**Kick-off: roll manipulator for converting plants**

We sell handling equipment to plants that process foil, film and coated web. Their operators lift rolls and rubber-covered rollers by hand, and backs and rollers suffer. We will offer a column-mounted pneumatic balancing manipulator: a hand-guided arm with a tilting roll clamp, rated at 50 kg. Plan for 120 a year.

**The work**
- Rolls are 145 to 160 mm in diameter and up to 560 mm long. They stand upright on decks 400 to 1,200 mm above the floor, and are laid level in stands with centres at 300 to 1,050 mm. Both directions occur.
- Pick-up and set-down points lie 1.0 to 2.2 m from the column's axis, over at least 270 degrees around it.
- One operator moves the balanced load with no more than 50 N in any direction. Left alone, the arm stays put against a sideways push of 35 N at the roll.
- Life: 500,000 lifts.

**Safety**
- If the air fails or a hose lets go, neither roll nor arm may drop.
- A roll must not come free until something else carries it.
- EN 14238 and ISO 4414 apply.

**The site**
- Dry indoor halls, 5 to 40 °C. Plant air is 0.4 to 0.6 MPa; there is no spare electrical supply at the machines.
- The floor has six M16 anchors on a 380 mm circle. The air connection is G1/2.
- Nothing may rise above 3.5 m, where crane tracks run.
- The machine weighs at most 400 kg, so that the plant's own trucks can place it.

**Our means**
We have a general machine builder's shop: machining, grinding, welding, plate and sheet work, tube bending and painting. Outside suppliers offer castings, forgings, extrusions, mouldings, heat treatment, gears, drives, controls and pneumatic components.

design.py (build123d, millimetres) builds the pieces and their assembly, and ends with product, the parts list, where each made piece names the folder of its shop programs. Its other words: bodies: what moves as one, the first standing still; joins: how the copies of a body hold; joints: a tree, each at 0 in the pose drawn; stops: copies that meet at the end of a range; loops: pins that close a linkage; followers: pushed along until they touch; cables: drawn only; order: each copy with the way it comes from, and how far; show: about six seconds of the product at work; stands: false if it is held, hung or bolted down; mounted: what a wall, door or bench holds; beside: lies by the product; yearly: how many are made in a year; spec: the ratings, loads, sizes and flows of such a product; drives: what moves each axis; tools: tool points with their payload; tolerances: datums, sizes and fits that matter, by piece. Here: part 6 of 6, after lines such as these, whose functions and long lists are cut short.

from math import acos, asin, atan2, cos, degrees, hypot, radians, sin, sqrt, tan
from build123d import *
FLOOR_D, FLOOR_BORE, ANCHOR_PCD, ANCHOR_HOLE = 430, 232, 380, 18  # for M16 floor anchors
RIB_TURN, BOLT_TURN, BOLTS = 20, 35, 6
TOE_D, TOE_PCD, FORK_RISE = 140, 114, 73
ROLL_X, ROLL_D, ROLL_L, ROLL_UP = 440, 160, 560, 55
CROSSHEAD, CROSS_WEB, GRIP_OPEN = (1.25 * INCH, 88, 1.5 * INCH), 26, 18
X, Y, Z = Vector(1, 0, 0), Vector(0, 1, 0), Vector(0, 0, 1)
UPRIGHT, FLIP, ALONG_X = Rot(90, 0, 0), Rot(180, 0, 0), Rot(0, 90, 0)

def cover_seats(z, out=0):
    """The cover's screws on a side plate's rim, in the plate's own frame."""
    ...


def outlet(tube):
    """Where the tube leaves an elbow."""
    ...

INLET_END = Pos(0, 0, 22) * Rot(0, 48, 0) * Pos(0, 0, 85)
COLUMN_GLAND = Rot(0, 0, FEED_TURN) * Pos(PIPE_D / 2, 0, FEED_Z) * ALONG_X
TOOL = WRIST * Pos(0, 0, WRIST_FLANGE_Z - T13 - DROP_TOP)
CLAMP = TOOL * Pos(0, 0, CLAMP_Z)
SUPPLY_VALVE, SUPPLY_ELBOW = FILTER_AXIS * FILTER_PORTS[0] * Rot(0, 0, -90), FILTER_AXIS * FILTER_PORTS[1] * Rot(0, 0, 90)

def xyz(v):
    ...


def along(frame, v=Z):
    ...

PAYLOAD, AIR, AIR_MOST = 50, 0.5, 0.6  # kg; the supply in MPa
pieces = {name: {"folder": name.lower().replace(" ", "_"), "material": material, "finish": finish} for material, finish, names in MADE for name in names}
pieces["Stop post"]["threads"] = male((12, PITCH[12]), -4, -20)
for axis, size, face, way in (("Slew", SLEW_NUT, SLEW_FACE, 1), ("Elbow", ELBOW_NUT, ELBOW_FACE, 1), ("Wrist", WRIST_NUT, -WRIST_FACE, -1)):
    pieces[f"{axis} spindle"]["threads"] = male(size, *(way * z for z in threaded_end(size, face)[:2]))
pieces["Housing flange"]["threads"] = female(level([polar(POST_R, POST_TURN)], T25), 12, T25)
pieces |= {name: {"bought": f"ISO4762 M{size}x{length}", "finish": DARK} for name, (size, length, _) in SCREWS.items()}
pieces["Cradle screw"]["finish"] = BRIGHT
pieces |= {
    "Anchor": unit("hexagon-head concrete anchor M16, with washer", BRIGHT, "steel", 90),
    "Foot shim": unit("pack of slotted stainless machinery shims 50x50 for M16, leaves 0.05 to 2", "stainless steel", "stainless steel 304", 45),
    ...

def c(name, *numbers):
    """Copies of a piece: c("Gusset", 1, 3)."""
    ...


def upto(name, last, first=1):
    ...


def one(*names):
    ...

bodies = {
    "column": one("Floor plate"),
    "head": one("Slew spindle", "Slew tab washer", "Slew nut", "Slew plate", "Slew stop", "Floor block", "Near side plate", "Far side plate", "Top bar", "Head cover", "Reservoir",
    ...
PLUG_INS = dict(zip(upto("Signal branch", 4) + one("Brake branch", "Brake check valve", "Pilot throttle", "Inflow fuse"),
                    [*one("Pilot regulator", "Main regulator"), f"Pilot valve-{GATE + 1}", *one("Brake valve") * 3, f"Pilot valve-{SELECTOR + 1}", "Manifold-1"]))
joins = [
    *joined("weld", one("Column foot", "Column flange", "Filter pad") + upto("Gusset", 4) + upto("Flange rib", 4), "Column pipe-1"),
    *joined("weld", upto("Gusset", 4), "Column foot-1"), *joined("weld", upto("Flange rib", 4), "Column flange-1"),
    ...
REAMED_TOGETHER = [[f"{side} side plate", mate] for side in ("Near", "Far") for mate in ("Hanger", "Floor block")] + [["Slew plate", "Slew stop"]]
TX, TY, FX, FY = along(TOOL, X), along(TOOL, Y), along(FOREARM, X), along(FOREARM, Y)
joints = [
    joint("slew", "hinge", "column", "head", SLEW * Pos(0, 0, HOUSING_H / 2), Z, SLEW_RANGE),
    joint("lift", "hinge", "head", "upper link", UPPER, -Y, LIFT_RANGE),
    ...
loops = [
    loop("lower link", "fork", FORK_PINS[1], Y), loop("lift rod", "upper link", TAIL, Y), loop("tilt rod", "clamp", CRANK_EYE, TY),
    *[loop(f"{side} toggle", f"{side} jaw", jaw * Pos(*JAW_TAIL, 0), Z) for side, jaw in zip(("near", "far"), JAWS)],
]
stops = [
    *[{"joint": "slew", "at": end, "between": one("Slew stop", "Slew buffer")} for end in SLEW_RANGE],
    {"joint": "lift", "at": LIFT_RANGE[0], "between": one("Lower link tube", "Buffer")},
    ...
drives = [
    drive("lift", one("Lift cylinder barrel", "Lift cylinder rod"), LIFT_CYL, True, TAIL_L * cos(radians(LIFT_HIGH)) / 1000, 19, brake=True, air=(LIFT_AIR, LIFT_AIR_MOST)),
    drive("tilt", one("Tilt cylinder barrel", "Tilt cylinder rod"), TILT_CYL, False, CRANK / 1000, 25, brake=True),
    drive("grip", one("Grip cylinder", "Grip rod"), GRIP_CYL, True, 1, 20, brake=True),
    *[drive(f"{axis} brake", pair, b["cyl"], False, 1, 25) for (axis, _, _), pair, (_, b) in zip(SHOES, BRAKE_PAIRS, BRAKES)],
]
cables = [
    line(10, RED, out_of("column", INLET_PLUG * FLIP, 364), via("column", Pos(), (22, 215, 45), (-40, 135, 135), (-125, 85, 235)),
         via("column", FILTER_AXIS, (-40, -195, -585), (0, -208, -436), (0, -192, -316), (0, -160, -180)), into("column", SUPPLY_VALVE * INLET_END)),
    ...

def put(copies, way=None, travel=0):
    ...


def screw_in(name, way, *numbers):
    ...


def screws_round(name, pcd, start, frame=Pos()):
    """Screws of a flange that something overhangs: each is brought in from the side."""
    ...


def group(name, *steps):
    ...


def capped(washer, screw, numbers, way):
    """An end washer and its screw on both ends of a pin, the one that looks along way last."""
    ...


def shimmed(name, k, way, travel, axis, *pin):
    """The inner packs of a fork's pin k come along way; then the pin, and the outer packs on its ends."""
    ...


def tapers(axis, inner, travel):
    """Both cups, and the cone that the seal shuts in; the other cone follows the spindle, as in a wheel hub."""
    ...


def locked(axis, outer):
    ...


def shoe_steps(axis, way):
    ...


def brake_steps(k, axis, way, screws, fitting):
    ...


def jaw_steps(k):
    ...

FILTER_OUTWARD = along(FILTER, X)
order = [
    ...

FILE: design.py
    shoe_steps("Slew", X), group("slew brake", put("Slew brake plate-1"), *brake_steps(0, "Slew", X, screw_in("Slew brake screw", X), "Brake elbow-1")),
    put("@slew brake", X, 90), screw_in("Brake plate screw", X),

    group("fork", put("Fork block-1"), put("Elbow spindle-1", -Z, 30), put("Fork web-1", Z, 20), put(upto("Fork cheek", 2), Z, 20), put("Stop pin-1", -Z, 30),
          put("Elbow buffer-1", -Z, 25), put("Drum key-1", X, 12)),
    put("@fork", X, 120), put(upto("Link ring", 8, 5), -X, 90),
    *[step for k in (1, 2) for step in shimmed("Fork shim", k, -X, 90, Y, put(c("Fork pin", k), -Y, 110))], *capped("End washer", "Pin screw", (1, 2), Y), *capped("End washer", "Pin screw", (3, 4), Y),
    shoe_steps("Elbow", FX), shoe_steps("Wrist", -FX),
    group("forearm", put("Forearm tube-1"), put("Elbow hub-1", -FX, 40), put("Wrist hub-1", FX, 40), put("Elbow saddle-1", Z, 35), put("Wrist saddle-1", -Z, 20),
          put("Swivel brake plate-1", Z, 30), put("Swivel brake plate-2", -Z, 20), put("Elbow stop-1", Z, 20), put("Wrist stop-1", -Z, 25),
          *tapers("Elbow", 2, 55), put("Elbow seal-1", Z, 15), *tapers("Wrist", 1, 50), put("Wrist seal-1", -Z, 15), put("Tube bushing-2", FY, 12), put("Tube bushing-3", Z, 12),
          put("Brake bushing-2", -FY, 12), *brake_steps(1, "Elbow", FX, screw_in("Brake screw", FX, 1, 2, 3, 4), "Brake tee-1"),
          *brake_steps(2, "Wrist", -FX, screw_in("Brake screw", -FX, 5, 6, 7, 8), "Brake elbow-2"), put("Elbow sleeve-1", Z, 60), put("Elbow drum-1", -FX, 60)),
    put("@forearm", -Z, 210), *locked("Elbow", 1), put("Elbow cap-1", -Z, 22), put(upto("Cap screw", 3), -Z, 28),

    group("wrist spindle", put("Wrist spindle-1"), put("Wrist flange-1", -Z, 25)),
    group("drop tube", put("Drop tube-1"), put("Top flange-1", Z, 20), put("Toe flange-1", -Z, 20),
          *[put([f"Drop rib-{k + 1}", f"Drop rib-{(4 - k) % 4 + 5}"], along(TOOL * Rot(0, 0, 90 * k), X), 50) for k in range(4)], put("Eye pad-1", -TX, 20), put("Valve pad-1", TX, 20),
          put(c("Valve pad", 2, 3), TY, 20), put(upto("Bolt sleeve", 2), TY, 70), put("@wrist spindle", Z, 15), screw_in("Wrist screw", Z), put("Wrist stop pin-1", Z, 30), put("Wrist buffer-1", Z, 35),
          put("Drum key-2", TX, 12), put("Wrist drum-1", Z, 180), put("Wrist sleeve-1", Z, 150)),
    put("@drop tube", -Z, 180), *locked("Wrist", 2), put("Wrist cap-1", Z, 22), put(upto("Cap screw", 6, 4), Z, 28),
    group("eye bracket", put("Eye bracket-1"), put("Eye bush-1", -TY, 20), put("Eye bush-2", TY, 20)), put("@eye bracket", -TX, 20), screw_in("Eye screw", -TX),
    group("tilt fork", put("Tilt plate-1"), put(upto("Tilt cheek", 2), -Z, 20)), put("@tilt fork", -Z, 20), *screws_round("Toe screw", TOE_PCD, 45, TOOL),
    put("Tool valves-1", TX, 20), screw_in("Tool valve screw", TX, 1, 2), put("Load regulator-1", TY, 20), screw_in("Tool valve screw", TY, 3, 4), put("Small gauge-2", -TX, 12),
    put("Emergency valve-1", TY, 20), screw_in("Emergency valve screw", TY), put("Emergency button-1", -TX, 18),

    *jaw_steps(1), *jaw_steps(2),
    group("jaws", put("Crosshead-1"), *[step for k, way in ((1, -TY), (2, TY)) for step in (
        put(f"@toggle {k}", way, 40), put(f"Crosshead pin-{k}", Z, 66), put(f"@jaw {k}", way, 70), put(c("Toggle spacer", 2 * k - 1, 2 * k), -TX, 40), put(f"Jaw tail pin-{k}", Z, 66))]),
    group("crank", put("Mount plate-1"), put("Crank-1", -TX, 20), put(["Tilt bush-1", "Eye bush-3"], -TY, 22), put("Tilt bush-2", TY, 15)),
    group("clamp", put("Front plate-1"), put(upto("Jaw carrier", 2), TX, 20), put(one("Grip cylinder", "Grip rod"), -TX, 70), screw_in("Grip screw", TX), put(upto("Tie bar", 4), -TX, 160),
          screw_in("Tie screw", TX, 5, 6, 7, 8), put("Back plate-1", -TX, 20), screw_in("Tie screw", -TX, 1, 2, 3, 4), put("@crank", -TX, 20), screw_in("Mount screw", -TX),
          put(upto("Grip elbow", 2), -TY, 14), put("Roll valve-1", TX, 45), screw_in("Roll valve screw", -Z), put("@jaws", TX, 110), screw_in("Crosshead screw", TX),
          *[step for k, way in ((1, -1), (2, 1)) for step in shimmed("Jaw shim", k, TY * way, 45, Z * way, put(c("Jaw pin", k), Z, 95))],
          *capped("Small washer", "Small pin screw", (7, 8), -Z), *capped("Small washer", "Small pin screw", (9, 10), Z)),
    put("@clamp", -Z, 80), *shimmed("Tilt shim", 1, -TX, 50, TY, put("Tilt pin-1", -TY, 70)), *capped("Small washer", "Small pin screw", (1, 2), TY),
    group("tilt cylinder", put(one("Tilt cylinder rear cap", "Tilt cylinder barrel", "Tilt cylinder front cap", "Tilt cylinder rod") + upto("Cushion screw", 2)), put("Rear clevis-1", Z, 20),
          screw_in("Clevis screw", Z), put("Tilt jam nut-1", -Z, 45), put("Knuckle-1", -Z, 35), put(upto("Tilt elbow", 2), -TX, 14)),
    put("@tilt cylinder", -TX, 90), put("Eye pin-1", -TY, 120), put("Crank pin-1", -TY, 50),
    *capped("Small washer", "Small pin screw", (3, 4), TY), *capped("Small washer", "Small pin screw", (5, 6), TY),
    *[group(f"cover {k}", put(f"Station cover-{k}"), put([*c("Station nut", 2 * k - 1, 2 * k), grommet], TX, 8)) for k, grommet in ((1, "Handle bushing-3"), (2, "Blind bushing-1"))],
    group("handle", put("Button station-1"), put("Handle stub-1", -TY, 20), put("Handle stub-2", TY, 20), put("Near handle tube-1", -TY, 20), put("Far handle tube-1", TY, 20),
          put("Button station-2", -TX, 60), put(upto("Handle plate", 2), TX, 50), put("Handle bushing-1", TX, 8), put("Handle bushing-2", -TY, 8),
          put([*upto("Button valve", 7), "Halt valve-1"], TX, 50), put(upto("Button", 8), -TX, 20), put("Button plug-1", TY, 10), put("Button plug-2", -TY, 10),
          put("@cover 1", TX, 20), put("@cover 2", TX, 20), screw_in("Station screw", -TX)),
    {"put": ["@handle"], "path": [xyz(Z * 370), xyz(TX * -220)]}, screw_in("Handle bolt", -TY), put(upto("Handle nut", 2), TY, 18),

    group("valves", put("Valve panel-1"), put(upto("Pilot valve", 2) + one("Pilot regulator", "Main regulator", "Brake valve", "Supply valve", "Manifold"), -Y, 20),
          screw_in("Regulator screw", -Y), screw_in("Main regulator screw", -Y), screw_in("Valve screw", -Y), put("Relief valve-1", -X, 12), put(list(PLUG_INS), -Y, 12)),
    group("box", put("Control box-1"), put(c("Lid nut", 1, 2), X, 5), put(c("Lid nut", 3, 4), -X, 5)),
    put("@box", -Y, 20), put("@valves", -Y, 140), screw_in("Box screw", -Y), put(one("Brake bushing", "Feed bushing"), -Y, 25), put("Box gland-1", X, 15), put("Gland nut-1", -X, 14),
    put("Hose tail-1", -Z, 20), put("Hose tail nut-1", Z, 18),
    put("Filter bracket-1", FILTER_OUTWARD, 20), screw_in("Filter screw", FILTER_OUTWARD),
    group("filter", put(one("Filter body", "Filter knob", "Filter bowl", "Filter gauge")), put("Inlet valve-1", along(SUPPLY_VALVE), 14), put("Supply elbow-1", along(SUPPLY_ELBOW), 14)),
    {"put": ["@filter"], "path": [xyz(Z * -150), xyz(FILTER_OUTWARD * 600)]}, put("Filter nut-1", Z, 95), put("Column gland-1", along(COLUMN_GLAND), 15), put("Inlet plug-1", Z, 30),
    put("Box lid-1", -Y, 30), put(c("Lid screw", 1, 2), -X, 12), put(c("Lid screw", 3, 4), X, 12),
    put("Head cover-1", Vector(-1, 0, 2).normalized(), 60), *[put(c("Cover screw", k + 1, k + 5), along(UPRIGHT * seat), 14) for k, seat in enumerate(cover_seats(0))],
    put("Roll-1", Z, 280),
]

product = {
    "name": "Column-mounted pneumatic balancing manipulator with a tilting roll clamp",
    "yearly": 120,
    "pieces": pieces,
    "bodies": bodies,
    "joins": joins,
    "tolerances": {"together": REAMED_TOGETHER},
    "joints": joints,
    "loops": loops,
    "stops": stops,
    "followers": [{"joint": "limit", "between": one("Limit plunger", "Lower link tube"), "toward": -1}],
    "drives": drives,
    "tools": [{"on": "Jaw carrier-1", "at": xyz(CLAMP * Pos(ROLL_X, 0, 0)), "payload_kg": PAYLOAD}],
    "cables": cables,
    "order": order,
    "show": [
        {"move": {"grip": GRIP_OPEN}, "seconds": 0.4},
        {"move": {"grip": 0}, "seconds": 0.4},
        {"move": {"lift": 12}, "seconds": 0.9},
        {"move": {"slew": -55, "elbow": 60, "wrist": -70}, "seconds": 1.5},
        {"move": {"tilt": 90}, "seconds": 1},
        {"move": {"lift": -22}, "seconds": 1.2},
        {"move": {"lift": 0, "slew": 0, "elbow": 0, "wrist": 0, "tilt": 0}, "seconds": 1.6},
    ],
    "stands": False,
    "mounted": ["Floor plate-1", *upto("Anchor", BOLTS)],
    "beside": ["Inlet plug-1"],
    "spec": {
        "grams": 339000,
        "mates": [["Floor plate-1", f"PCD {ANCHOR_PCD}"], ["Filter body-1", "G1/2"]],
        "loads": [{"on": "Jaw carrier-1", "newtons": round(PAYLOAD * 9.81), "way": [0, 0, -1], "at": xyz(CLAMP * Pos(ROLL_X, 0, 0))}],
        "flows": [{"of": "air", "bar": 10 * AIR_MOST, "in": xyz(SUPPLY_VALVE * INLET_END * Pos(0, 0, -3)), "out": xyz(SUPPLY_ELBOW * outlet(10) * Pos(0, 0, -3)), "bore": 5}],
    },
}
